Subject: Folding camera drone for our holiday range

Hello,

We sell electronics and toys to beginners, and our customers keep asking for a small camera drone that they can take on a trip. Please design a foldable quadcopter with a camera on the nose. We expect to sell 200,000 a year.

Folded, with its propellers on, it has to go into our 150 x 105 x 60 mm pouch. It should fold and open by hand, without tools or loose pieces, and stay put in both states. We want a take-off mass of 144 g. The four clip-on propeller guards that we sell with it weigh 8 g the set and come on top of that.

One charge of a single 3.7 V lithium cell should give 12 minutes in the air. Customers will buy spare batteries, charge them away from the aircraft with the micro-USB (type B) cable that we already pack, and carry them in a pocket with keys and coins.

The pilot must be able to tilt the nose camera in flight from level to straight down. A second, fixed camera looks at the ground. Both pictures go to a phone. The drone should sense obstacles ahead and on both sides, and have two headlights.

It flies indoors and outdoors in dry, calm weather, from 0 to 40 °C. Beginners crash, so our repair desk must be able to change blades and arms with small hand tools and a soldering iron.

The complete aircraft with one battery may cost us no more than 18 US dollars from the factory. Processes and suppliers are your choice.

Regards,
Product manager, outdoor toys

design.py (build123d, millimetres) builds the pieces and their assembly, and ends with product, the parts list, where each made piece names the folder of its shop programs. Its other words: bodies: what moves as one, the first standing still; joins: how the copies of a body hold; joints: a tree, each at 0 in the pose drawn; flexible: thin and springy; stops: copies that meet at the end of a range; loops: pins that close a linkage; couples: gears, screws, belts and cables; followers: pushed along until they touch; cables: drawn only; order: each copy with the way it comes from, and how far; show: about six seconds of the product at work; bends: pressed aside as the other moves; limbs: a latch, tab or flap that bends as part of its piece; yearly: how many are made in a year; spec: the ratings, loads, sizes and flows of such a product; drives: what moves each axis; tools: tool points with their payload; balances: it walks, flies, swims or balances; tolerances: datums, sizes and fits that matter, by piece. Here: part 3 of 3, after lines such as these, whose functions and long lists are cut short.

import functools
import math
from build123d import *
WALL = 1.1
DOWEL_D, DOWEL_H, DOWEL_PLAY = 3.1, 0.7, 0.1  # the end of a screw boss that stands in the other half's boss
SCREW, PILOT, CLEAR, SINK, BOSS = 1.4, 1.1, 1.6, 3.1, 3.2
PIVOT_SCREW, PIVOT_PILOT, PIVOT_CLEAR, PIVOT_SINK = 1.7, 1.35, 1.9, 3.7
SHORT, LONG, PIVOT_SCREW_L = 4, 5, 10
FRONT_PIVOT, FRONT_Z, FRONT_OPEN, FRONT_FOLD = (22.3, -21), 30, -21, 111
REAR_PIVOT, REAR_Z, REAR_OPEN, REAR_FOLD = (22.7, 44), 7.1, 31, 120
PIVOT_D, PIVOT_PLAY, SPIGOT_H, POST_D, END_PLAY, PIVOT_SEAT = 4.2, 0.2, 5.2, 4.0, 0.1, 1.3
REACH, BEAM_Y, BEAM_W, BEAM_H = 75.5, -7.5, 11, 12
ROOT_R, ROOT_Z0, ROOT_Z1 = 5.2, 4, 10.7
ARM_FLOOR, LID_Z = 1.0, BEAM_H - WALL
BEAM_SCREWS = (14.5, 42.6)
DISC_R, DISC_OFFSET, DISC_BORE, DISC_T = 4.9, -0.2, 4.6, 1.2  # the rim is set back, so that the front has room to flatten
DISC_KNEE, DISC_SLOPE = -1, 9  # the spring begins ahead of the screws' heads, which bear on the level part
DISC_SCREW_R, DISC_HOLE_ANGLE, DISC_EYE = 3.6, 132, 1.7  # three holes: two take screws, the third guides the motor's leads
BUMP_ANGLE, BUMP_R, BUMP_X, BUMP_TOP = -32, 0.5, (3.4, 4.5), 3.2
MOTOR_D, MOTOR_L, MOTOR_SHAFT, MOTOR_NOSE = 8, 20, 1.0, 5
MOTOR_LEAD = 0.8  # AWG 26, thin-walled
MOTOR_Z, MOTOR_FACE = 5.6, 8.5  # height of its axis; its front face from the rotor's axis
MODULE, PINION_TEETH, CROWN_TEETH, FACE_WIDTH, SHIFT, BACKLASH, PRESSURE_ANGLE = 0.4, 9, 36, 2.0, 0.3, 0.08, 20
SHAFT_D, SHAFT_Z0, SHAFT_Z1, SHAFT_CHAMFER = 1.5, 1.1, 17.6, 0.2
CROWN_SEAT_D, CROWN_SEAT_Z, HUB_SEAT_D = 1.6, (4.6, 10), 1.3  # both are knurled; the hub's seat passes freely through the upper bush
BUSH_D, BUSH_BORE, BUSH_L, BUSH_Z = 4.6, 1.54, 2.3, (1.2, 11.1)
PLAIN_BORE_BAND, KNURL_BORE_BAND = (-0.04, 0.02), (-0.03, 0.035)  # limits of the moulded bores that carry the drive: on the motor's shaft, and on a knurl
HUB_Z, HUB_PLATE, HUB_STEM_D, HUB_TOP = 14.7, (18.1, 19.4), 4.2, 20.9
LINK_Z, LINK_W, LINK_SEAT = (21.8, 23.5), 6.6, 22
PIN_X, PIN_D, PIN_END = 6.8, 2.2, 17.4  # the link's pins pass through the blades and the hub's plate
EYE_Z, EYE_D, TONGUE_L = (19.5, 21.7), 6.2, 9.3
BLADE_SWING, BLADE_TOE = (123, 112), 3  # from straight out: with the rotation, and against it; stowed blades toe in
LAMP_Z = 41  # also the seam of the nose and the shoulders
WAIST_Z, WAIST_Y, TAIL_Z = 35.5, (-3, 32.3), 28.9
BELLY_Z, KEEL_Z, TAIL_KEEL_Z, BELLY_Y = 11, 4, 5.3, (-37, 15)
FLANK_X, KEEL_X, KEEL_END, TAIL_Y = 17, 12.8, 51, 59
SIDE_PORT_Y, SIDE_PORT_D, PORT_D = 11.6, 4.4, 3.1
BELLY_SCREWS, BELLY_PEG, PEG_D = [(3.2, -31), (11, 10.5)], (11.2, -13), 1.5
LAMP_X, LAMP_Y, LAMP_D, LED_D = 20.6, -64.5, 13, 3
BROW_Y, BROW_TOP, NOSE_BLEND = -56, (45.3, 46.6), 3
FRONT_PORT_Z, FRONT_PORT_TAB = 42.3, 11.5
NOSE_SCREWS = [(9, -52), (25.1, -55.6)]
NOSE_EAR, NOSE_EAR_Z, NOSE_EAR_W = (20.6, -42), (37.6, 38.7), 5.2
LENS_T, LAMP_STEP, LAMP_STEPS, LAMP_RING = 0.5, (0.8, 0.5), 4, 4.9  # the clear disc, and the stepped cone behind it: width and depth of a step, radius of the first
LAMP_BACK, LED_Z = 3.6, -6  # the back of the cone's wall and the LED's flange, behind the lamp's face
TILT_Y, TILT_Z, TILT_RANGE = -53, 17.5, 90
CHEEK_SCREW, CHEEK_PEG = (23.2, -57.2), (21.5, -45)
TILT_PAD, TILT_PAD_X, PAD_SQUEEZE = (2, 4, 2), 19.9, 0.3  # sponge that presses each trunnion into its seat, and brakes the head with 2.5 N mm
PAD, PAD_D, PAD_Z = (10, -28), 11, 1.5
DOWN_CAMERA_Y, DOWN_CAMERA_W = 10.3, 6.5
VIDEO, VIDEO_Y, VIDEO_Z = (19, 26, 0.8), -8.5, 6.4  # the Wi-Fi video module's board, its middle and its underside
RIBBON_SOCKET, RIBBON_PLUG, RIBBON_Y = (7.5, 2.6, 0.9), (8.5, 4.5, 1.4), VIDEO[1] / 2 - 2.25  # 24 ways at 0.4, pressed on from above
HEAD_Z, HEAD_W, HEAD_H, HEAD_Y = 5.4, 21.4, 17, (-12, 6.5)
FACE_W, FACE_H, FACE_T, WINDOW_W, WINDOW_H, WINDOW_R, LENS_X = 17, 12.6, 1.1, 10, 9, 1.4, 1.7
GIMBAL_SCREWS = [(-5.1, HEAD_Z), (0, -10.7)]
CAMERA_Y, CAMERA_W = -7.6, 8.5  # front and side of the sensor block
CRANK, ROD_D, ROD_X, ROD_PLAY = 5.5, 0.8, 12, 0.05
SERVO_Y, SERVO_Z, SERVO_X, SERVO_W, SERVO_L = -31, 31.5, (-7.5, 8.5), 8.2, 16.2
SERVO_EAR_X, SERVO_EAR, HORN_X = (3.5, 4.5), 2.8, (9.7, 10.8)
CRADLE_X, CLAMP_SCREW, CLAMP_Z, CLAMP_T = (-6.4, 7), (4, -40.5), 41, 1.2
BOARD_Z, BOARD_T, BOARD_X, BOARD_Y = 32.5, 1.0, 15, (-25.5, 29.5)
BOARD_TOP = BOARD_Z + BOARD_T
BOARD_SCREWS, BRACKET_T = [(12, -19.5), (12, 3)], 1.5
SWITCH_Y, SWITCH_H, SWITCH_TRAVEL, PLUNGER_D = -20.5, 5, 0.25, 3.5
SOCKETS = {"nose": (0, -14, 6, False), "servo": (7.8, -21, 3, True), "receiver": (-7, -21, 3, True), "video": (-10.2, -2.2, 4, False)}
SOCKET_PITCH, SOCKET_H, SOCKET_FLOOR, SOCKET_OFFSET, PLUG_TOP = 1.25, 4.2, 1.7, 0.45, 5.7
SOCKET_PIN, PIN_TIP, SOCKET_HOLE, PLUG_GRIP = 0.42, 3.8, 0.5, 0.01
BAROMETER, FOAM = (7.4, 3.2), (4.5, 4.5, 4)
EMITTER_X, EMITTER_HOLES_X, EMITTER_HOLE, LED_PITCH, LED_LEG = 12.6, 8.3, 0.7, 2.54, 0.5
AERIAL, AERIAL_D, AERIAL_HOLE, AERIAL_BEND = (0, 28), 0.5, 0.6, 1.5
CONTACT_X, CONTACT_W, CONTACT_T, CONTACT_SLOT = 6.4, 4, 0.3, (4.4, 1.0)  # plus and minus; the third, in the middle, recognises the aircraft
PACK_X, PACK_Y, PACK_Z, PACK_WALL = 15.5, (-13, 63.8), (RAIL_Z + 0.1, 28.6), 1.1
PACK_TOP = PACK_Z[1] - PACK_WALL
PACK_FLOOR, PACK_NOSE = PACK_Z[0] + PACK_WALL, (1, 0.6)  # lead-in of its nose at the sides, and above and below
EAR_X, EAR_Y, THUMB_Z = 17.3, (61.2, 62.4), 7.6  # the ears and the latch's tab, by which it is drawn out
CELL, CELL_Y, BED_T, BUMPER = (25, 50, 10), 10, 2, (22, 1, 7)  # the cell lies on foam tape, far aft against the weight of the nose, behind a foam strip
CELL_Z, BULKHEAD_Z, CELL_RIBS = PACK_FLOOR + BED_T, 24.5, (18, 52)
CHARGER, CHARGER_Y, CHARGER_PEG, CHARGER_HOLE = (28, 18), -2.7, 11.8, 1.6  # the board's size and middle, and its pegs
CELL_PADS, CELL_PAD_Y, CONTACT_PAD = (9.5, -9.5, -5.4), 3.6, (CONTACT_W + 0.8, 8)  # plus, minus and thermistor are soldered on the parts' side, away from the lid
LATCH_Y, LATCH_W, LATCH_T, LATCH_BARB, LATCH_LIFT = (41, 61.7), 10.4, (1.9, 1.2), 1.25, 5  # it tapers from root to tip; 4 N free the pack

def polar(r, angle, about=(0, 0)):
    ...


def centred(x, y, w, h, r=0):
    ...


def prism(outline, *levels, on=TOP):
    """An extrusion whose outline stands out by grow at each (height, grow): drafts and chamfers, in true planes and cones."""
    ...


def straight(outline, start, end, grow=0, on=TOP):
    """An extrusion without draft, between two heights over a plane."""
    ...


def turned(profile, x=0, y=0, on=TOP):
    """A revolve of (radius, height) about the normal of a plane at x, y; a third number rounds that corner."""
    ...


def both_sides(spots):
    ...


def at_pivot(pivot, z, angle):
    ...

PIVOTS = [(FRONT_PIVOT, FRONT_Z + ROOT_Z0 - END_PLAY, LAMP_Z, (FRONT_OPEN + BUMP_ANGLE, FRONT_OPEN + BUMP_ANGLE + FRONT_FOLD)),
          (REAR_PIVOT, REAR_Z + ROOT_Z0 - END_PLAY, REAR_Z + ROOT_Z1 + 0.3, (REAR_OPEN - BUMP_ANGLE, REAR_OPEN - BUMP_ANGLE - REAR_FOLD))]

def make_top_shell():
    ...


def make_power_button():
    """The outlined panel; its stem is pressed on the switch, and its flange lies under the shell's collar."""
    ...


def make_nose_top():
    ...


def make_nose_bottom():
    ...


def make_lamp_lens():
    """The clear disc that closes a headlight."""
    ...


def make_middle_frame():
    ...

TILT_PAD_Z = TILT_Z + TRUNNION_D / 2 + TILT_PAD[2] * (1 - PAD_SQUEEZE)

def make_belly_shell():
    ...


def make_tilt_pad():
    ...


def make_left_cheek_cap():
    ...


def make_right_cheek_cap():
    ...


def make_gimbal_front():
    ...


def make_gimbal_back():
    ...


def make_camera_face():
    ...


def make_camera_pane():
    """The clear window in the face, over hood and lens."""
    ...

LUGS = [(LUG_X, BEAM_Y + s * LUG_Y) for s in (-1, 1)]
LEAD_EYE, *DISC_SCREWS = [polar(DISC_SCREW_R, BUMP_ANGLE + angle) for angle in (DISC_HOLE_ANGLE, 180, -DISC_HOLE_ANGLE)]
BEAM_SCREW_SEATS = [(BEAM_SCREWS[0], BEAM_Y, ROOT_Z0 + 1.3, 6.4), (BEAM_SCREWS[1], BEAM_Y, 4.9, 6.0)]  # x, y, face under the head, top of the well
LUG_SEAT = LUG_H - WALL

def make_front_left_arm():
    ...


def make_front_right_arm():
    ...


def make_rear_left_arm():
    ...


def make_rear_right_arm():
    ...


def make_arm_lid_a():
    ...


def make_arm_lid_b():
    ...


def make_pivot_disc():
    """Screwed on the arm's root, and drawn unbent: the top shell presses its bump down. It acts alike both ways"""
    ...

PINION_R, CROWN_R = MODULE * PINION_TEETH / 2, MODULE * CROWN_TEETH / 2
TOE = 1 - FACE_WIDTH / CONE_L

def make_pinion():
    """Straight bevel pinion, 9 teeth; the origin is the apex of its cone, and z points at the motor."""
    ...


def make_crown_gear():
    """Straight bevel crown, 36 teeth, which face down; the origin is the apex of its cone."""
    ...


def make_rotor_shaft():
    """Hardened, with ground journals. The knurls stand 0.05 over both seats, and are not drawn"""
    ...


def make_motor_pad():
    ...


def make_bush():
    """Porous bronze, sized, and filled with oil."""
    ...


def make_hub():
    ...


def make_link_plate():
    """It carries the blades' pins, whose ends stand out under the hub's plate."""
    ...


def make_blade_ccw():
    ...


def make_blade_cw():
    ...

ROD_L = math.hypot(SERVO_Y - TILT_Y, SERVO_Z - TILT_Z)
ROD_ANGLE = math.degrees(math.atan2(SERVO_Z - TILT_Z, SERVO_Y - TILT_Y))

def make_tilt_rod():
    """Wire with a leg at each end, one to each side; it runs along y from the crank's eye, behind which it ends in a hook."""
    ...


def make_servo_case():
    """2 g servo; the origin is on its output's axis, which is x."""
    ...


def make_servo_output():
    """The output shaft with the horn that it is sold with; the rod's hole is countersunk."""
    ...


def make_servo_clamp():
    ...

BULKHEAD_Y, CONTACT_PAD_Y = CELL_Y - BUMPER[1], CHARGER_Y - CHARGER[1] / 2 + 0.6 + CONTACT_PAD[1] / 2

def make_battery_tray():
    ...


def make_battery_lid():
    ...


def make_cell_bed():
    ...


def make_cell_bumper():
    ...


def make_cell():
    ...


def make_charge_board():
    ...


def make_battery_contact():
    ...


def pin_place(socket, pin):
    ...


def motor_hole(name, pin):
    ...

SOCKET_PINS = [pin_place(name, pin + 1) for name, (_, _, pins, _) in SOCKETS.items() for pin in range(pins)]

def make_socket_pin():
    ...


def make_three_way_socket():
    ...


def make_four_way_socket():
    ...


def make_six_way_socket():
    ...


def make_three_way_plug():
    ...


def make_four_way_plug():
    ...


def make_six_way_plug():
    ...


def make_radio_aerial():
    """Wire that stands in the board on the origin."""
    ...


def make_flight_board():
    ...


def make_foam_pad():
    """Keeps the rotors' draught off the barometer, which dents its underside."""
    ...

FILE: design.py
def make_motor_can():
    """Coreless motor 8 x 20: the front face on z = 0, the shaft toward +z."""
    with BuildPart() as can:
        Cylinder(MOTOR_D / 2, MOTOR_L, align=(Align.CENTER, Align.CENTER, Align.MAX))
        fillet(can.edges().group_by(Axis.Z)[-1], 0.4)
        with Locations((0, 0, 0.2)):
            Cylinder(1.5, 0.6)
        with Locations((0, 0, -MOTOR_L)):
            Cylinder(MOTOR_D / 2 - 0.5, 0.8, mode=Mode.SUBTRACT)
        with Locations((0, 0, 0.5)):
            Hole(MOTOR_SHAFT / 2 + 0.03, MOTOR_L - 1.5)
    return can.part


def make_motor_shaft():
    with BuildPart() as shaft:
        with Locations((0, 0, MOTOR_NOSE)):
            Cylinder(MOTOR_SHAFT / 2, MOTOR_NOSE + MOTOR_L - 3, align=(Align.CENTER, Align.CENTER, Align.MAX))
        chamfer(shaft.edges().group_by(Axis.Z)[-1], 0.1)
    return shaft.part


def tapping_screw(d, length):
    """Pan head with a cross recess; the origin is under the head."""
    head, height = 1.9 * d, 0.83 * d
    with BuildPart() as screw:
        add(turned([(0, -length), (0.11 * d, -length), (d / 2, 0.8 * d - length), (d / 2, 0), (head / 2, 0), (head / 2, height, 0.38 * height), (0, height)]))
        add([prism(centred(0, 0, w, h), (height + 0.1, 0), (0.45 * height, -0.06)) for w, h in ((d, 0.28 * d), (0.28 * d, d))], mode=Mode.SUBTRACT)
    return screw.part


def make_short_screw():
    return tapping_screw(SCREW, SHORT)


def make_long_screw():
    return tapping_screw(SCREW, LONG)


def make_pivot_screw():
    return tapping_screw(PIVOT_SCREW, PIVOT_SCREW_L)


def led_dome():
    """3 mm lamp, its flange on z = 0."""
    return turned([(0, 0), (1.9, 0), (1.9, 1), (LED_D / 2, 1), (LED_D / 2, 5.2, 1.45), (0, 5.2)])


def make_led():
    with BuildPart() as led:
        add(led_dome())
        with GridLocations(LED_PITCH, 1, 2, 1):
            Cylinder(LED_LEG / 2, 2.5, align=(Align.CENTER, Align.CENTER, Align.MAX))
    return led.part


def make_side_emitter():
    """The same lamp with its legs bent down into the flight board."""
    back, down = EMITTER_HOLES_X - EMITTER_X, BOARD_Z - 0.6 - WAIST_Z
    with BuildPart() as led:
        add(led_dome())
        for x in (-LED_PITCH / 2, LED_PITCH / 2):
            with BuildLine() as leg:
                FilletPolyline((x, 0, 0), (x, 0, back), (x, down, back), radius=1)
            with BuildSketch():
                with Locations((x, 0)):
                    Circle(LED_LEG / 2)
            sweep(path=leg.line)
    return led.part


def make_ir_receiver():
    """Its lens stands out under the right pad, to see the echoes from all sides."""
    with BuildPart() as receiver:
        add([straight(centred(0, 0, 5.6, 5.6, 0.5), 0, 2.6), turned([(0, 0), (2, 0), (2, -2, 1.9), (0, -2)])])
    return receiver.part


def camera_module(side, barrel_d, barrel_l, depth):
    """The sensor block lies behind z = 0, and the lens barrel stands in front."""
    with BuildPart() as camera:
        Box(side, side, depth, align=(Align.CENTER, Align.CENTER, Align.MAX))
        Cylinder(barrel_d / 2, barrel_l, align=(Align.CENTER, Align.CENTER, Align.MIN))
        chamfer(camera.edges().group_by(Axis.Z)[-1], 0.3)
        with Locations((0, 0, barrel_l)):
            Hole(barrel_d / 4, 0.3)
    return camera.part


def make_front_camera():
    return camera_module(CAMERA_W, 5, 2.6, 4.5)


def make_down_camera():
    return camera_module(DOWN_CAMERA_W, 3.7, 1.2, 3.2)


def make_video_module():
    with BuildPart() as module:
        with BuildSketch():
            RectangleRounded(*VIDEO[:2], 1)
        extrude(amount=VIDEO[2])
        with BuildSketch(Plane.XY.offset(VIDEO[2])):
            Rectangle(7, 7)  # Wi-Fi and video chip
            with Locations((-6.5, 2), (6.5, -1)):
                Rectangle(3.2, 4.5)
        extrude(amount=0.9)
        with BuildSketch(Plane.XY.offset(VIDEO[2])):
            with Locations((0, RIBBON_Y)):
                Rectangle(14, 3.5)  # socket of the downward camera's ribbon
        extrude(amount=1.6)
        with BuildSketch(Plane.XY.offset(VIDEO[2])):
            with Locations((0, -RIBBON_Y)):
                Rectangle(*RIBBON_SOCKET[:2])
        extrude(amount=RIBBON_SOCKET[2])
    return module.part


def make_ribbon_plug():
    """The stiffened end of the front camera's ribbon, as it sits on its socket, which it grips by friction."""
    with BuildPart() as body:
        add(straight(centred(0, 0, *RIBBON_PLUG[:2], 0.4), 0.2, 0.2 + RIBBON_PLUG[2]))
        add(prism(centred(0, 0, *RIBBON_SOCKET[:2]), (0.2, 0.15), (0.4, -PLUG_GRIP), (RIBBON_SOCKET[2], -PLUG_GRIP)), mode=Mode.SUBTRACT)
    return body.part


def make_switch_body():
    """Tactile switch 6 x 6 x 5, surface mount."""
    with BuildPart() as body:
        Box(6, 6, 3.5, align=(Align.CENTER, Align.CENTER, Align.MIN))
        with GridLocations(7.4, 4.5, 2, 2):
            Box(1.6, 0.7, 0.3, align=(Align.CENTER, Align.CENTER, Align.MIN))
        with Locations((0, 0, 3.5)):
            Hole(1.85, 0.8 + SWITCH_TRAVEL)
    return body.part


def make_switch_plunger():
    with BuildPart() as plunger:
        with Locations((0, 0, SWITCH_H)):
            Cylinder(PLUNGER_D / 2, SWITCH_H - 2.7, align=(Align.CENTER, Align.CENTER, Align.MAX))
        chamfer(plunger.edges().group_by(Axis.Z)[-1], 0.15)
    return plunger.part


# ---------------------------------------------------------------- places

# The four corners: name, side (+1 left), pivot, height, bearing of the open arm on the left, side of the beam, sense of the rotor,
# bearing of the link plate, and bearings of the blades on the link's first and second pin
CORNERS = [("front left", 1, FRONT_PIVOT, FRONT_Z, FRONT_OPEN, 1, -1, 78, (52, 236)), ("front right", -1, FRONT_PIVOT, FRONT_Z, FRONT_OPEN, -1, 1, 16, (-68, 121)),
           ("rear left", 1, REAR_PIVOT, REAR_Z, REAR_OPEN, -1, 1, 41, (118, 295)), ("rear right", -1, REAR_PIVOT, REAR_Z, REAR_OPEN, 1, -1, 99, (53, 233))]
DOWN, AHEAD, AFT = Rot(180, 0, 0), Rot(90, 0, 0), Rot(-90, 0, 0)  # where a piece's z points


class Corner:
    """The places of one arm and of all that it carries."""

    def __init__(self, name, side, pivot, z, bearing, hand, sense, link, blades):
        self.name, self.side, self.hand, self.sense, self.link, self.bearings = name, side, hand, sense, link, blades
        self.bearing = bearing if side > 0 else 180 - bearing
        self.arm = at_pivot((side * pivot[0], pivot[1]), z, self.bearing)
        self.pod = self.at(REACH, BEAM_Y, 0)
        self.motor = self.at(REACH - MOTOR_FACE, BEAM_Y, MOTOR_Z) * Rot(0, 90, 0)
        self.pinion = self.at(REACH, BEAM_Y, MOTOR_Z) * Rot(0, -90, 0)
        self.disc = self.at(0, 0, ROOT_Z1) * Rot(0, 0, hand * BUMP_ANGLE)
        self.hub = Location(self.pod.position, (0, 0, link))
        self.blades = [Location((self.hub * Pos(s * PIN_X, 0)).position, (0, 0, angle)) for s, angle in zip((1, -1), blades)]
        self.short_screws = [self.at(*BEAM_SCREW_SEATS[0][:3]) * DOWN, self.hub * Pos(0, 0, LINK_SEAT)]
        self.long_screws = [self.at(*BEAM_SCREW_SEATS[1][:3]) * DOWN, *[self.at(x, y, LUG_SEAT) * DOWN for x, y in LUGS], *[self.at(x, y, ROOT_Z1 + DISC_T) for x, y in DISC_SCREWS]]

    def at(self, x, y, z):
        return self.arm * Pos(x, self.hand * y, z)


ARMS = [Corner(*corner) for corner in CORNERS]
TILT, SERVO = Pos(0, TILT_Y, TILT_Z), Pos(0, SERVO_Y, SERVO_Z)
ROD = Pos(ROD_X, TILT_Y, TILT_Z + CRANK) * Rot(ROD_ANGLE, 0, 0)
FACE = TILT * Pos(0, HEAD_Y[0] + FACE_T - 0.3, HEAD_Z) * AHEAD
SWITCH = Pos(0, SWITCH_Y, BOARD_TOP)
LAMPS = [Pos(s * LAMP_X, LAMP_Y, LAMP_Z) * AHEAD for s in (1, -1)]
FRONT_EMITTER = Pos(0, BROW_Y + WALL + 4.1, FRONT_PORT_Z) * AHEAD
SIDE_EMITTERS = [Pos(s * EMITTER_X, SIDE_PORT_Y, WAIST_Z) * Rot(0, s * 90, 0) * Rot(0, 0, s * 90) for s in (1, -1)]
PLUGS = {ways: [Pos(x, y, BOARD_TOP) * Rot(0, 0, 90 * along_y) for x, y, pins, along_y in SOCKETS.values() if pins == ways] for ways in (3, 4, 6)}
BODY_SCREWS = {
    "gimbal": [TILT * Pos(x, DOWEL_H + WALL, z) * AFT for x, z in GIMBAL_SCREWS],
    "nose": [Pos(x, y, LAMP_Z - DOWEL_H - WALL) * DOWN for x, y in both_sides(NOSE_SCREWS)],
    "clamp": [Pos(x, y, CLAMP_Z + CLAMP_T) for x, y in both_sides([CLAMP_SCREW])],
    "board": [Pos(x, y, BOARD_TOP) for x, y in both_sides(BOARD_SCREWS)],
    "cheek": [Pos(x, y, TILT_Z + WALL) for x, y in both_sides([CHEEK_SCREW])],
    "belly": [Pos(x, y, BELLY_Z + WALL) for x, y in both_sides(BELLY_SCREWS)],
    "ear": [Pos(x, y, NOSE_EAR_Z[1]) for x, y in both_sides([NOSE_EAR])],
}
SHORT_USES, LONG_USES = ("gimbal", "nose", "clamp", "board"), ("cheek", "belly", "ear")
SHORT_SCREWS = [place for arm_at in ARMS for place in arm_at.short_screws] + [place for use in SHORT_USES for place in BODY_SCREWS[use]]
LONG_SCREWS = [place for arm_at in ARMS for place in arm_at.long_screws] + [place for use in LONG_USES for place in BODY_SCREWS[use]]
PIVOT_SCREWS = [Pos(s * pivot[0], pivot[1], floor - PIVOT_SEAT) * DOWN for pivot, floor, _, _ in PIVOTS for s in (1, -1)]

if __name__ == "__main__":
    can, motor_shaft, pinion, crown, shaft, bush, hub, link, disc, led = (make() for make in (
        make_motor_can, make_motor_shaft, make_pinion, make_crown_gear, make_rotor_shaft, make_bush, make_hub, make_link_plate, make_pivot_disc, make_led))
    lid_a, lid_b, blade_cw, blade_ccw, lens, contact = (make() for make in (make_arm_lid_a, make_arm_lid_b, make_blade_cw, make_blade_ccw, make_lamp_lens, make_battery_contact))
    three_way_socket, three_way_plug = make_three_way_socket(), make_three_way_plug()
    side_emitter, motor_pad, tilt_pad = make_side_emitter(), make_motor_pad(), make_tilt_pad()
    socket_pin, short_screw, long_screw, pivot_screw = make_socket_pin(), make_short_screw(), make_long_screw(), make_pivot_screw()
    assembly = Compound(children=[
        Location() * make_middle_frame(),  # Middle frame-1
        Location() * make_top_shell(),  # Top shell-1
        Location() * make_belly_shell(),  # Belly shell-1
        Location() * make_nose_top(),  # Nose top-1
        Location() * make_nose_bottom(),  # Nose bottom-1
        Location() * make_left_cheek_cap(),  # Left cheek cap-1
        Location() * make_right_cheek_cap(),  # Right cheek cap-1
        Location() * make_power_button(),  # Power button-1
        *[place * Pos(0, 0, -LENS_T) * lens for place in LAMPS],  # Lamp lens
        *[place * Pos(0, 0, LED_Z) * led for place in LAMPS],  # White LED
        FRONT_EMITTER * led,  # Front emitter-1
        *[place * side_emitter for place in SIDE_EMITTERS],  # Side emitter
        Pos(-PAD[0], PAD[1], PAD_Z + WALL) * make_ir_receiver(),  # Infrared receiver-1
        ARMS[0].arm * make_front_left_arm(),  # Front left arm-1
        ARMS[1].arm * make_front_right_arm(),  # Front right arm-1
        ARMS[2].arm * make_rear_left_arm(),  # Rear left arm-1
        ARMS[3].arm * make_rear_right_arm(),  # Rear right arm-1
        *[a.arm * lid_a for a in ARMS if a.hand > 0],  # Arm lid A
        *[a.arm * lid_b for a in ARMS if a.hand < 0],  # Arm lid B
        *[a.disc * disc for a in ARMS],  # Pivot disc
        *[a.motor * can for a in ARMS],  # Motor
        *[a.motor * motor_shaft for a in ARMS],  # Motor shaft
        *[a.at(REACH - MOTOR_FACE - MOTOR_L / 2, BEAM_Y, LID_Z) * motor_pad for a in ARMS],  # Motor pad
        *[a.pinion * pinion for a in ARMS],  # Pinion
        *[a.pod * Pos(0, 0, MOTOR_Z) * crown for a in ARMS],  # Crown gear
        *[a.pod * Pos(0, 0, SHAFT_Z0) * shaft for a in ARMS],  # Rotor shaft
        *[a.pod * Pos(0, 0, z) * bush for a in ARMS for z in BUSH_Z],  # Bush
        *[a.hub * hub for a in ARMS],  # Hub
        *[a.hub * link for a in ARMS],  # Link plate
        *[place * blade_cw for a in ARMS if a.sense < 0 for place in a.blades],  # Blade CW
        *[place * blade_ccw for a in ARMS if a.sense > 0 for place in a.blades],  # Blade CCW
        TILT * make_gimbal_front(),  # Gimbal front-1
        TILT * make_gimbal_back(),  # Gimbal back-1
        FACE * make_camera_face(),  # Camera face-1
        FACE * Pos(LENS_X, 0, 0) * make_camera_pane(),  # Camera pane-1
        *[Pos(s * TILT_PAD_X, TILT_Y, TILT_PAD_Z) * tilt_pad for s in (1, -1)],  # Tilt pad
        TILT * Pos(LENS_X, CAMERA_Y, HEAD_Z) * AHEAD * make_front_camera(),  # Front camera-1
        ROD * make_tilt_rod(),  # Tilt rod-1
        SERVO * make_servo_case(),  # Servo-1
        SERVO * make_servo_output(),  # Servo horn-1
        Location() * make_servo_clamp(),  # Servo clamp-1
        Pos(0, DOWN_CAMERA_Y, KEEL_Z + WALL) * DOWN * make_down_camera(),  # Down camera-1
        Pos(0, VIDEO_Y, VIDEO_Z) * make_video_module(),  # Video module-1
        Pos(0, VIDEO_Y - RIBBON_Y, VIDEO_Z + VIDEO[2]) * make_ribbon_plug(),  # Ribbon plug-1
        Pos(0, 0, BOARD_Z) * make_flight_board(),  # Flight board-1
        SWITCH * make_switch_body(),  # Power switch-1
        SWITCH * make_switch_plunger(),  # Switch plunger-1
        *[Pos(s * CONTACT_X, 0, 0) * contact for s in (1, -1, 0)],  # Battery contact
        Pos(*BAROMETER, BOARD_TOP) * make_foam_pad(),  # Foam pad-1
        Pos(*AERIAL, BOARD_Z) * make_radio_aerial(),  # Radio aerial-1
        *[place * three_way_socket for place in PLUGS[3]],  # Three-way socket
        *[place * three_way_plug for place in PLUGS[3]],  # Three-way plug
        PLUGS[4][0] * make_four_way_socket(),  # Four-way socket-1
        PLUGS[4][0] * make_four_way_plug(),  # Four-way plug-1
        PLUGS[6][0] * make_six_way_socket(),  # Six-way socket-1
        PLUGS[6][0] * make_six_way_plug(),  # Six-way plug-1
        *[Pos(*place, BOARD_TOP) * socket_pin for place in SOCKET_PINS],  # Socket pin
        Location() * make_battery_tray(),  # Battery tray-1
        Location() * make_battery_lid(),  # Battery lid-1
        Pos(0, CELL_Y, CELL_Z) * make_cell(),  # Cell-1
        Pos(0, 0, PACK_FLOOR) * make_cell_bed(),  # Cell bed-1
        Pos(0, CELL_Y, CELL_Z + 0.5) * make_cell_bumper(),  # Cell bumper-1
        Pos(0, CHARGER_Y, PACK_TOP) * Rot(0, 180, 0) * make_charge_board(),  # Charge board-1
        *[place * short_screw for place in SHORT_SCREWS],  # Short screw
        *[place * long_screw for place in LONG_SCREWS],  # Long screw
        *[place * pivot_screw for place in PIVOT_SCREWS],  # Pivot screw
    ])


# ---------------------------------------------------------------- product

GREY, BLACK, WHITE = "#3e3b3f plastic", "#232225 plastic", "white plastic"
MADE = {
    **dict.fromkeys(["Middle frame", "Top shell", "Belly shell", "Nose top", "Nose bottom", "Left cheek cap", "Right cheek cap", "Power button", "Front left arm", "Front right arm",
                     "Rear left arm", "Rear right arm", "Arm lid A", "Arm lid B", "Battery tray", "Battery lid"], ("ABS", GREY)),
    **dict.fromkeys(["Gimbal front", "Gimbal back", "Servo clamp"], ("ABS", BLACK)),
    **dict.fromkeys(["Hub", "Link plate"], ("PA6", BLACK)),
    **dict.fromkeys(["Blade CW", "Blade CCW"], ("PP", "#38353a plastic")),
    **dict.fromkeys(["Pivot disc", "Crown gear"], ("acetal (POM)", WHITE)),
    **dict.fromkeys(["Flight board", "Charge board"], ("FR4", "green")),
    **dict.fromkeys(["Lamp lens", "Camera pane"], ("PC", "clear")),
    "Cell bed": ("foam", "black foam"), "Camera face": ("ABS", "#d2d2d6 plastic"), "Pinion": ("PA6", WHITE), "Bush": ("sintered bronze", "bronze"),
    "Rotor shaft": ("stainless steel 420", "steel"), "Tilt rod": ("stainless steel 304", "steel"), "Battery contact": ("phosphor bronze", "gold"),
    "Radio aerial": ("copper", "copper"),
}
MOTOR_NAME = "coreless motor 8 x 20, shaft 1, leads AWG 26, 3.7 V, 52000 rpm"
SERVO_NAME = "hobby servo 2 g with horn and potentiometer, 3.7 V, 0.03 N m"
SWITCH_NAME = "tactile switch 6 x 6 x 5, surface mount, 1.6 N"
HEADER_NAME = "Molex PicoBlade 1.25 header 53047"
WAYS = {3: "Three-way", 4: "Four-way", 6: "Six-way"}
BOUGHT = {
    "Motor": {"bought": MOTOR_NAME, "material": "steel, nickel plated", "finish": "nickel", "grams": 4.66},
    "Motor shaft": {"bought": MOTOR_NAME, "material": "stainless steel", "finish": "steel", "grams": 0.18},
    "Servo": {"bought": SERVO_NAME, "material": "ABS", "finish": "#24408e plastic", "grams": 2.0},
    "Servo horn": {"bought": SERVO_NAME, "material": "acetal (POM)", "finish": WHITE, "grams": 0.1},
    "Power switch": {"bought": SWITCH_NAME, "material": "pa6", "finish": "black plastic", "grams": 0.25},
    "Switch plunger": {"bought": SWITCH_NAME, "material": "pom", "finish": "grey plastic", "grams": 0.03},
    "White LED": {"bought": "white LED 3 mm, 3 V 15 mA", "material": "epoxy", "finish": "#f4efd8 plastic", "grams": 0.1},
    **{f"{place} emitter": {"bought": f"infrared LED 3 mm, 940 nm, 1.3 V 20 mA, {legs} legs", "material": "epoxy", "finish": "black plastic", "grams": 0.1}
       for place, legs in (("Front", "cropped"), ("Side", "formed"))},
    "Infrared receiver": {"bought": "infrared receiver 38 kHz, 3 V 1 mA", "material": "epoxy", "finish": "black plastic", "grams": 0.2},
    "Front camera": {"bought": "camera module 8.5 x 8.5, 1080p, with ribbon, 2.8 V 0.15 W", "material": "plastic and glass", "finish": "black plastic", "grams": 0.6},
    "Down camera": {"bought": "camera module 6.5 x 6.5, VGA, with ribbon, 2.8 V 0.06 W", "material": "plastic and glass", "finish": "black plastic", "grams": 0.3},
    "Video module": {"bought": "Wi-Fi video module for two cameras, 19 x 26, 3.7 V 0.8 W", "material": "FR4", "finish": "#1d3f7a plastic", "grams": 1.8},
    "Cell": {"bought": "lithium polymer pouch cell 102550, 3.7 V, 1300 mAh, 15 C, with protection board and thermistor", "material": "foil pouch, lithium polymer", "finish": "silver foil", "grams": 25},
    **{f"{name} {half}": {"bought": sold_as, "material": "PA66", "finish": "#ece6d4 plastic", "grams": round(0.015 * (ways + 1), 3)}
       for ways, name in WAYS.items() for half, sold_as in (("socket", HEADER_NAME), ("plug", f"Molex PicoBlade 1.25 connector housing 51021, {ways} ways"))},
    "Socket pin": {"bought": HEADER_NAME, "material": "phosphor bronze", "finish": "tin", "grams": 0.007},
    "Motor pad": {"bought": "self-adhesive silicone sponge strip 12 x 2.6 x 2", "material": "silicone foam", "finish": "black foam", "grams": 0.02},
    "Tilt pad": {"bought": "self-adhesive silicone sponge strip 4 x 2 x 2", "material": "silicone foam", "finish": "black foam", "grams": 0.005},
    "Cell bumper": {"bought": "self-adhesive EVA foam strip 22 x 7 x 1", "material": "EVA foam", "finish": "black foam", "grams": 0.02},
    "Ribbon plug": {"bought": "board-to-board plug, 24 ways at 0.4, keyed, on the camera's ribbon", "material": "LCP", "finish": "#b8742a plastic", "grams": 0.06},
    "Foam pad": {"bought": "self-adhesive open-cell foam pad 4.5 x 4.5 x 4", "material": "polyurethane foam", "finish": "black foam", "grams": 0.01},
    "Short screw": {"bought": "TAPPING 1.4x4"},
    "Long screw": {"bought": "TAPPING 1.4x5"},
    "Pivot screw": {"bought": "TAPPING 1.7x10"},
}
X, Y, Z = [1, 0, 0], [0, 1, 0], [0, 0, 1]
BELOW, FORE, RIGHT = [0, 0, -1], [0, -1, 0], [-1, 0, 0]


def spot(place):
    return [round(v, 2) for v in place.position]


def way(place, direction):
    return [round(v, 3) for v in (place * Pos(*direction)).position - place.position]


def put(copies, direction, travel):
    return {"put": copies if isinstance(copies, list) else [copies], "from": direction, "travel": travel}


def group(name, *steps):
    return {"group": name, "steps": [{"put": step} if isinstance(step, list) else step for step in steps]}


def screws(use):
    """Names of the body's screws of one use."""
    kind, uses, first = ("Short", SHORT_USES, 2 * len(ARMS)) if use in SHORT_USES else ("Long", LONG_USES, 5 * len(ARMS))
    first += sum(len(BODY_SCREWS[other]) for other in uses[:uses.index(use)])
    return [f"{kind} screw-{first + k + 1}" for k in range(len(BODY_SCREWS[use]))]


def lead(d, finish, *points):
    """A cable through points (body, place); at each it heads from the point before to the point after."""
    spots = [Vector(*p) for _, p in points]
    ways = [((b - p).normalized() if b != p else Vector()) + ((p - a).normalized() if a != p else Vector()) for a, p, b in zip(spots[:1] + spots, spots, spots[1:] + spots[-1:])]
    return {"d": d, "finish": finish, "through": [[body, [round(v, 2) for v in p], [round(v, 2) for v in w.normalized()]] for (body, _), p, w in zip(points, spots, ways)]}


def on(body, *points):
    return [(body, point) for point in points]


def into(socket, pin, rise=1.6):
    """The last two points of a lead: down through its plug, on to the header's pin."""
    return on("frame", (*pin_place(socket, pin), BOARD_TOP + PLUG_TOP + rise), (*pin_place(socket, pin), BOARD_TOP + PIN_TIP - 0.1))


def motor_lead(a, pin):
    """Along the arm, round the pivot's sleeve, up through the eye in lid and disc, which keeps it off the post, and in a slack bow on to the board."""
    s, front = (1 if pin == 1 else -1), a.name.startswith("front")
    eye = polar(DISC_SCREW_R, BUMP_ANGLE + DISC_HOLE_ANGLE + 6.5 * s)
    back, low = REACH - MOTOR_FACE - MOTOR_L, 6.3 - 0.45 * s
    in_arm = [(back + 0.2, BEAM_Y + s * 2.2, 7.3), (back - 1.6, BEAM_Y + s * 2.5, 7.5), (BEAM_SCREWS[1], BEAM_Y + s * 3, 7.9), (30, BEAM_Y + s, 8.2), (20, BEAM_Y + 2.4 + 0.45 * s, 8), (BEAM_SCREWS[0], BEAM_Y + 3.1, low + 1.6),
              (8.5, -2.6, low + 0.6), *[(*polar(DISC_SCREW_R + out, angle), low) for out, angle in ((0.9, 0), (0, 35), (0, 62 + 6.5 * s))], (*eye, 9.2), (*eye, ROOT_Z1 + DISC_T + 0.3)]
    if front:
        onward = [(20.4 - 0.2 * s, -16.2 + 0.5 * s, 44.6 - 0.45 * s), (17, -13.6 + 0.5 * s, 43.6), (13.4, -13.4 + 0.5 * s, 40.4)]
    else:
        onward = [(21.8, 39.2 - 0.5 * s, 24), (19, 38.6 - 0.5 * s, 26.6), (17.55, 38 - 0.5 * s, 29.15), (16.9, 35, 32.6 + 0.6 * s), (15.4, 30.6, 36 + 0.5 * s), (12, 23, 39.5 + 0.5 * s)]
    hole, colours = motor_hole(a.name, pin), ("red", "blue") if a.sense < 0 else ("white", "black")
    return lead(MOTOR_LEAD, f"{colours[pin - 1]} plastic", *on(f"{a.name} arm", *[tuple(a.at(*p).position) for p in in_arm]),
                *on("frame", *[(a.side * x, y, z) for x, y, z in onward], (*hole, BOARD_TOP + 2.5), (*hole, BOARD_Z + 0.2)))


# Rails: the cell gives 3.7 V and up to 15 A through its protection board, the charge board's pads and the two outer contacts.
#   The pack feeds the middle pad through 10 kilohms. Only while the flight board's 10 kilohms to minus halve the voltage there does a transistor on the charge board join the plus pad to the cell.
#   +BATT 3.7 V, 14 A at most: four motors of 2.4 A (5 A for a moment), each with its own MOSFET, 3 A flyback diode and 10 milliohm shunt, and a soldered AWG 26 pair
#     through its arm's pivot. The controller reads the shunts' sum, holds it under 13.5 A, and stops the motors if for 0.3 s it is 2 A more than the throttle calls for (a blocked rotor);
#     two headlights and three infrared emitters (15 to 20 mA each, switched by four small MOSFETs).
#   +AUX 3.7 V, 0.4 A, from +BATT through a high-side MOSFET: the tilt servo (0.15 A, three cores, pulses from the controller);
#     the video module (0.25 A, four cores with the serial pair); the infrared receiver (three cores).
#   +3V0, 60 mA from the board's regulator: controller, six-axis sensor, barometer and radio.
#   The video module feeds both cameras through their ribbons. USB 5 V, 0.5 A, reaches only the charger in the pack, which reads the cell's thermistor by a third lead.
#   The power button wakes the controller and shuts it down. Off, every MOSFET on the flight board is open, while the pack's transistor stays closed until the pack is drawn out; the handset's stop command opens the motors' four.
cables = [motor_lead(a, pin) for a in ARMS for pin in (1, 2)]
for side, pins in ((1, (5, 6)), (-1, (1, 2))):
    for s, pin, colour in zip((-1, 1), pins, ("red", "black")):
        x, y = side * LAMP_X + s * LED_PITCH / 2, LAMP_Y - LED_Z + 2.3
        cables.append(lead(0.5, f"{colour} plastic", *on("frame", (x, y, LAMP_Z), (x, y + 2.5, LAMP_Z + 0.3), (side * 14.5 + s * 0.4, -44.5, 42.4), (side * 9.5 + s * 0.4, -36, 43),
                                                         (side * 5.2 + s * 0.4, -21, 43.3)), *into("nose", pin)))
for s, pin, colour in ((-1, 3, "red"), (1, 4, "black")):
    x, y = s * LED_PITCH / 2, FRONT_EMITTER.position.Y + 2.3
    cables.append(lead(0.5, f"{colour} plastic", *on("frame", (x, y, FRONT_PORT_Z), (x, y + 2.5, 42.8), (x, -39, 43.6), (s * 2.6, -27, 43.3), (s * 3.7, -20.5, 43.3), (s * 2.2, -16.4, 42.8)), *into("nose", pin)))
for pin, colour in enumerate(("red", "white", "black"), 1):
    s = 0.65 * (pin - 2)
    cables.append(lead(0.5, f"{colour} plastic", *on("frame", (7.4 + s, SERVO_Y + SERVO_W / 2 - 0.1, 29), (7.4 + s, -26.25, 31), (7.4 + s, -26.2, 36), (7.4 + s, -25, 41 + s)), *into("servo", pin, 1.9 + s)))
    cables.append(lead(0.5, f"{colour} plastic", *on("frame", (-PAD[0] + s, PAD[1], PAD_Z + WALL + 2.5), (-PAD[0] + s, PAD[1] + 0.5, 7.6), (-8.3 + s, -24, 9.3), (-6.4 + s, -23, 12), (-7 + s, -23.5, 17),
                                                     (-9.8 + s, -27, 26), (-9.8 + s, -27, 36), (-8.6 + s, -25, 41 + s)), *into("receiver", pin, 1.9 + s)))
for pin, colour in enumerate(("red", "black", "yellow", "green"), 1):
    s = 0.6 * (pin - 2.5)
    cables.append(lead(0.5, f"{colour} plastic", *on("frame", (-6.3 + s, -16, VIDEO_Z + VIDEO[2] - 0.1), (-6.3 + s, -16.8, 9.6), (-6.3 + s, -18.5, 13), (-7.2 + s, -21.5, 20), (-12.6 + s, -26.3, 27),
                                                     (-12.8 + s, -27, 35), (-13.4 + s, -23, 39.8), (-14.4 + s, -13, 40.6), (-11.6 + s, -5.5, 42.2)), *into("video", pin)))

cables += [
    lead(0.3, "black plastic", *on("gimbal", *[(LENS_X + 1.5, TILT_Y + y, TILT_Z + HEAD_Z - 1) for y in (CAMERA_Y + 4.4, HEAD_Y[1] - 1, HEAD_Y[1] + 1)]),
         *on("frame", (2.6, -43.6, 26), (2.2, -43.8, 32), (2, -41.6, 35.2), (2, -39.4, 32.6), (2, -37.2, 29.9), (2, -35.5, 27.5), (1, -35.5, 19), (0, -33, 15.5), (0, -26, 14.5), (0, -23.8, 11), (0, VIDEO_Y - RIBBON_Y - RIBBON_PLUG[1] / 2 + 0.1, VIDEO_Z + VIDEO[2] + RIBBON_PLUG[2]))),
    lead(0.3, "#b8742a plastic", *on("frame", (0, DOWN_CAMERA_Y - DOWN_CAMERA_W / 2 + 0.1, 8), (0, VIDEO_Y + VIDEO[1] / 2 - 0.6, 8))),
    # The video module's aerial hangs out under the belly
    lead(0.8, "light grey plastic", *on("frame", (-7.2, -3, VIDEO_Z + 0.1), (-7.2, -0.5, 4.9), (-7.2, 3, 3.4), (-9, 11, 2), (-10.8, 17, 1.4), (-11, 29, 1.4))),
    # The cell's two leads and that of its thermistor pass over the bulkhead
    *[lead(d, f"{colour} silicone", *on("battery", (x, CELL_Y + 0.1, 25.5), (x, BULKHEAD_Y - 2.5, 25.5), (x, CELL_PAD_Y, PACK_TOP - BOARD_T - d / 2 + 0.1)))
      for d, colour, x in zip((1.6, 1.6, 0.6), ("red", "black", "white"), CELL_PADS)],
]

bodies = {
    "frame": ["Middle frame-1"],
    "gimbal": ["Gimbal front-1", "Gimbal back-1", "Camera face-1", "Camera pane-1", "Front camera-1", *screws("gimbal")],
    "rod": ["Tilt rod-1"], "horn": ["Servo horn-1"], "button": ["Power button-1", "Switch plunger-1"],
    "battery": ["Battery tray-1", "Battery lid-1", "Cell-1", "Cell bed-1", "Cell bumper-1", "Charge board-1"],
}
sockets, plugs = ([f"{name} {half}-{k + 1}" for ways, name in WAYS.items() for k in range(len(PLUGS[ways]))] for half in ("socket", "plug"))
socket_pins = [f"Socket pin-{k + 1}" for k in range(len(SOCKET_PINS))]
joins = [
    *[[f"{piece}-{k}", "Nose bottom-1", "glue"] for k in (1, 2) for piece in ("White LED", "Lamp lens")], ["Tilt pad-1", "Left cheek cap-1", "glue"], ["Tilt pad-2", "Right cheek cap-1", "glue"],
    ["Front emitter-1", "Nose bottom-1", "glue"], ["Power button-1", "Switch plunger-1", "press"], ["Foam pad-1", "Flight board-1", "glue"],
    *[[name, "Belly shell-1", "glue"] for name in ("Infrared receiver-1", "Down camera-1", "Video module-1")], *[[name, "Gimbal front-1", "glue"] for name in ("Camera face-1", "Camera pane-1", "Front camera-1")],
    *[[name, "Flight board-1", "solder"] for name in ("Power switch-1", "Battery contact-1", "Battery contact-2", "Battery contact-3", "Radio aerial-1", "Side emitter-1", "Side emitter-2", *socket_pins)],
    *[[*mates, "press"] for mates in (*zip(plugs, sockets), ("Ribbon plug-1", "Video module-1"))],  # a plug is held by its friction lock, and pulls out by hand
    ["Cell bed-1", "Battery tray-1", "glue"], ["Cell-1", "Cell bed-1", "glue"], ["Cell bumper-1", "Cell-1", "glue"],
    ["Battery lid-1", "Battery tray-1", "weld"],  # ultrasonic; the lid's energy director melts away, and is not drawn
]
joints = [
    {"name": "camera tilt", "type": "hinge", "on": "frame", "moves": "gimbal", "at": spot(TILT), "axis": X, "range": [0, TILT_RANGE]},
    {"name": "servo horn", "type": "hinge", "on": "frame", "moves": "horn", "at": spot(SERVO * Pos(SERVO_X[1], 0, 0)), "axis": X},
    {"name": "tilt rod", "type": "hinge", "on": "gimbal", "moves": "rod", "at": spot(ROD * Pos(1.4, 0, 0)), "axis": X},
    {"name": "power button", "type": "slide", "on": "frame", "moves": "button", "at": spot(SWITCH * Pos(0, 0, SWITCH_H)), "axis": BELOW, "range": [0, SWITCH_TRAVEL],
     "holds_by": ["Switch plunger-1", "Power switch-1"]},
    {"name": "battery", "type": "slide", "on": "frame", "moves": "battery", "at": [0, 20, 21], "axis": Y, "range": [0, TAIL_Y - PACK_Y[0] + 5], "comes_out": True, "after": {"latch": LATCH_LIFT},
     "holds_by": ["Battery tray-1", "Middle frame-1"]},
]
stops = [{"joint": "power button", "at": SWITCH_TRAVEL, "between": ["Switch plunger-1", "Power switch-1"]},
         {"joint": "battery", "at": 0, "between": ["Battery tray-1", "Middle frame-1"]}]
limbs = [{"name": "latch", "of": "Battery tray-1", "box": [[-LATCH_W / 2 - 0.4, LATCH_Y[0], THUMB_Z - 0.2], [LATCH_W / 2 + 0.4, LATCH_Y[1] + 0.1, PACK_Z[0] + LATCH_T[0] + 0.2]],
          "at": [0, LATCH_Y[0], PACK_Z[0] + LATCH_T[0] / 2], "axis": X, "range": [0, LATCH_LIFT]}]
couples, followers, drives, arm_steps = [], [], [], []
flung, stowed = {}, {}  # joint values with the blades flung out, and with them laid along the arm


def turn(angle):
    return round((angle + 180) % 360 - 180)


for k, a in enumerate(ARMS, 1):
    name, front = a.name, a.name.startswith("front")
    channel, lid = f"{name.capitalize()} arm-1", f"Arm lid {'A' if a.hand > 0 else 'B'}-{1 if front else 2}"
    blades = [f"Blade {'CW' if a.sense < 0 else 'CCW'}-{n + (0 if front else 2)}" for n in (1, 2)]
    motor, motor_shaft, pinion, crown, shaft, hub, link, disc = (f"{piece}-{k}" for piece in ("Motor", "Motor shaft", "Pinion", "Crown gear", "Rotor shaft", "Hub", "Link plate", "Pivot disc"))
    bushes, short, long = ([f"{piece}-{count * (k - 1) + n + 1}" for n in range(count)] for piece, count in (("Bush", 2), ("Short screw", 2), ("Long screw", 5)))
    pad = f"Motor pad-{k}"
    bodies.update({f"{name} arm": [channel, lid, disc, motor, pad, *bushes, short[0], *long], f"{name} armature": [motor_shaft, pinion], f"{name} rotor": [shaft, crown, hub, link, short[1]],
                   f"{name} blade 1": blades[:1], f"{name} blade 2": blades[1:]})
    joins += [[bushes[0], channel, "press"], [bushes[1], lid, "press"], [pinion, motor_shaft, "press"], [crown, shaft, "press"], [hub, shaft, "press"], [pad, lid, "glue"]]

    # Stowed, the link stands square to the arm and both blades point at the pivot
    square = min((turn(a.bearing + s - a.link) for s in (90, -90)), key=abs)
    stowed[name] = {f"{name} rotor": a.sense * square}
    for n, (place, bearing, blade_name) in enumerate(zip(a.blades, a.bearings, blades)):
        joint, out = f"{name} blade {n + 1}", turn(a.link + 180 * n - bearing)
        swing = turn(a.bearing - square - a.link + 180 * (1 - n))
        flung[joint], stowed[name][joint] = out, out + swing + round(math.copysign(BLADE_TOE, swing))
        joints.append({"name": joint, "type": "hinge", "on": f"{name} rotor", "moves": joint, "at": spot(place * Pos(0, 0, sum(EYE_Z) / 2)), "axis": Z,
                       "range": [out - BLADE_SWING[a.sense > 0], out + BLADE_SWING[a.sense < 0]], "holds_by": "load",
                       "after": {f"{name} blade {2 - n}": turn(a.link + 180 * (1 - n) - a.bearings[1 - n])}})
    fold = FRONT_FOLD if front else REAR_FOLD
    joints += [{"name": f"{name} fold", "type": "hinge", "on": "frame", "moves": f"{name} arm", "at": spot(a.at(0, 0, ROOT_Z0 + 3)), "axis": [0, 0, a.hand], "range": [0, fold],
                "holds_by": [disc, "Top shell-1"], "after": stowed[name]},  # the blades are stowed first only to clear the body; they lock nothing
               {"name": f"{name} rotor", "type": "hinge", "on": f"{name} arm", "moves": f"{name} rotor", "at": spot(a.pod * Pos(0, 0, BUSH_Z[1])), "axis": [0, 0, a.sense]},
               {"name": f"{name} motor", "type": "hinge", "on": f"{name} arm", "moves": f"{name} armature", "at": spot(a.motor), "axis": way(a.motor, Z)}]
    stops += [{"joint": f"{name} fold", "at": end, "between": [channel, "Middle frame-1"]} for end in (0, fold)]
    couples.append({"follows": f"{name} motor", "drive": f"{name} rotor", "ratio": a.sense * CROWN_TEETH / PINION_TEETH, "between": [pinion, crown]})
    limbs.append({"name": f"{name} detent", "of": disc, "box": [[DISC_KNEE, -DISC_R - 0.1, -0.1], [DISC_R + 0.1, DISC_R + 0.1, BUMP_TOP + 0.1]],
                  "at": spot(a.disc * Pos(DISC_KNEE, 0, DISC_T / 2)), "axis": way(a.disc, Y), "range": [0, DISC_SLOPE]})
    followers.append({"joint": f"{name} detent", "between": [f"{name} detent", "Top shell-1"], "toward": -1})
    drives.append({"joint": f"{name} rotor", "by": [motor, motor_shaft], "rated": 0.0054, "peak": 0.012, "speed": 57000})  # at 2.4 A (9,000 rpm, 0.6 N) and at 5 A; 9,500 rpm on a full cell
    arm_steps += [group(f"{name} motor", [motor, motor_shaft], put(pinion, way(a.motor, Z), 6)), group(f"{name} spindle", [shaft], put(crown, BELOW, 13)),
                  group(f"{name} lid", [lid], put([bushes[1], pad], BELOW, 5)), group(f"{name} propeller", [link], put(blades, BELOW, 8), put(hub, BELOW, 8), put(short[1], Z, 6)),
                  group(f"{name} arm", [channel], put(bushes[0], Z, 14), put(f"@{name} motor", Z, 14), put(f"@{name} spindle", Z, 14), put(f"@{name} lid", Z, 16),
                        put([short[0], *long[:3]], BELOW, 14), put(disc, Z, 5), put(long[3], Z, 8), put(long[4], Z, 8), put(f"@{name} propeller", Z, 6))]
for a, behind in zip(ARMS[:2], ARMS[2:]):  # the rear arms fold first: the legs swing through their open place
    next(j for j in joints if j["name"] == f"{a.name} fold")["after"] = {**stowed[a.name], **stowed[behind.name], f"{behind.name} fold": REAR_FOLD}
drives.append({"joint": "camera tilt", "by": ["Servo-1", "Servo horn-1"], "rated": 0.015, "peak": 0.03, "speed": 60})

order = [
    *arm_steps,
    group("gimbal", ["Gimbal front-1"], put("Camera face-1", FORE, 4), put("Camera pane-1", FORE, 4), put(["Front camera-1", "Tilt rod-1"], Y, 14), put("Gimbal back-1", Y, 30), put(screws("gimbal"), Y, 12)),
    *[group(f"{side} cheek", [f"{side.capitalize()} cheek cap-1"], put(f"Tilt pad-{k}", BELOW, 6)) for k, side in enumerate(("left", "right"), 1)],
    group("belly", ["Belly shell-1"], put(["Infrared receiver-1", "Down camera-1", "Video module-1"], Z, 16), put("@gimbal", Z, 25), put("@left cheek", Z, 12), put("@right cheek", Z, 12), put(screws("cheek"), Z, 14)),
    group("nose", ["Nose bottom-1"], put(["White LED-1", "White LED-2", "Front emitter-1"], Z, 8), put("Nose top-1", Z, 12), put(screws("nose"), BELOW, 14), put(["Lamp lens-1", "Lamp lens-2"], FORE, 4)),
    group("board", ["Flight board-1"], put(["Power switch-1", "Switch plunger-1"], Z, 5), put([*sockets, *socket_pins, "Radio aerial-1", "Foam pad-1", "Side emitter-1", "Side emitter-2"], Z, 5), put(["Battery contact-1", "Battery contact-2", "Battery contact-3"], BELOW, 5)),
    group("cell", ["Cell-1"], put("Cell bumper-1", FORE, 4)),
    group("pack", ["Battery tray-1"], put("Cell bed-1", Z, 14), put("@cell", Z, 14), put("Charge board-1", Z, 14), put("Battery lid-1", Z, 13)),
    {"put": ["Middle frame-1"]},
    {"put": ["@belly"], "path": [[0, 0, -1.2], [0, -10, -6.4], [0, 0, -34]]}, put(screws("belly"), Z, 35), put("Ribbon plug-1", Z, 35),
    {"put": ["Servo-1", "Servo horn-1"], "path": [[-2.1, 0, 0], [0, 0, 26]]}, put("Servo clamp-1", Z, 10), put(screws("clamp"), Z, 8),
    put("@nose", Z, 14), put(screws("ear"), Z, 10),
    put("@board", Z, 16), put(screws("board"), Z, 14),
    *[put(f"@{a.name} arm", Z, 40) for a in ARMS],
    put(plugs, Z, 6), put("Power button-1", Z, 5),
    put("Top shell-1", Z, 45), put([f"Pivot screw-{k}" for k in range(1, len(PIVOT_SCREWS) + 1)], BELOW, 14),
    put("@pack", Y, 75),
]


def spun(turns, start=None):
    return {f"{a.name} rotor": 360 * turns + (stowed[a.name][f"{a.name} rotor"] if start else 0) for a in ARMS}


def folds(place, angle):
    return {f"{place} {side} fold": angle for side in ("left", "right")}


show = [
    {"light": True, "move": {"power button": SWITCH_TRAVEL}, "seconds": 0.2},
    {"move": {"power button": 0, **flung, **spun(1)}, "seconds": 0.8},
    {"move": {**spun(4), "camera tilt": TILT_RANGE}, "seconds": 1.4, "steady": True},
    {"move": {**spun(7), "camera tilt": 0}, "seconds": 1.4, "steady": True},
    {"move": {**{joint: value for values in stowed.values() for joint, value in values.items()}, **spun(8, True)}, "seconds": 0.9},
    {"move": folds("rear", REAR_FOLD), "seconds": 0.9},
    {"move": folds("front", FRONT_FOLD), "seconds": 0.9},
]

product = {
    "name": "Folding camera quadcopter",
    "yearly": 200000,
    "pieces": {**{name: {"folder": name.lower().replace(" ", "_"), "material": material, "finish": finish, **({"flexible": True} if name in ("Battery contact", "Servo clamp", "Pivot disc") else {})}
                  for name, (material, finish) in MADE.items()}, **BOUGHT},
    "bodies": bodies, "joins": joins, "joints": joints, "stops": stops, "couples": couples, "limbs": limbs, "followers": followers,
    "bends": [[f"Battery contact-{k}", "Charge board-1"] for k in (1, 2, 3)] + [["Servo clamp-1", "Servo-1"]],
    "loops": [{"between": ["rod", "horn"], "at": spot(ROD * Pos(sum(HORN_X) / 2 - ROD_X, ROD_L, 0)), "axis": X}],
    "drives": drives,
    "tools": [{"on": "Camera face-1", "at": spot(TILT * Pos(LENS_X, HEAD_Y[0], HEAD_Z)), "payload_kg": 0},
              {"on": "Middle frame-1", "at": [0, 17, TAIL_KEEL_Z], "payload_kg": 0.008}],
    "tolerances": {name: {"features": [{"at": [0, 0, round(z, 1)], "size": list(band)}]} for name, z, band in (
        ("Pinion", CROWN_R * TOE, PLAIN_BORE_BAND), ("Crown gear", sum(CROWN_SEAT_Z) / 2 - MOTOR_Z, KNURL_BORE_BAND), ("Hub", (HUB_Z + SHAFT_Z1) / 2, KNURL_BORE_BAND))},
    "balances": True,
    "cables": cables,
    "order": order,
    "show": show,
    "spec": {"grams": 144, "volts": 3.7, "watts": 22, "run_hours": 0.2},
}
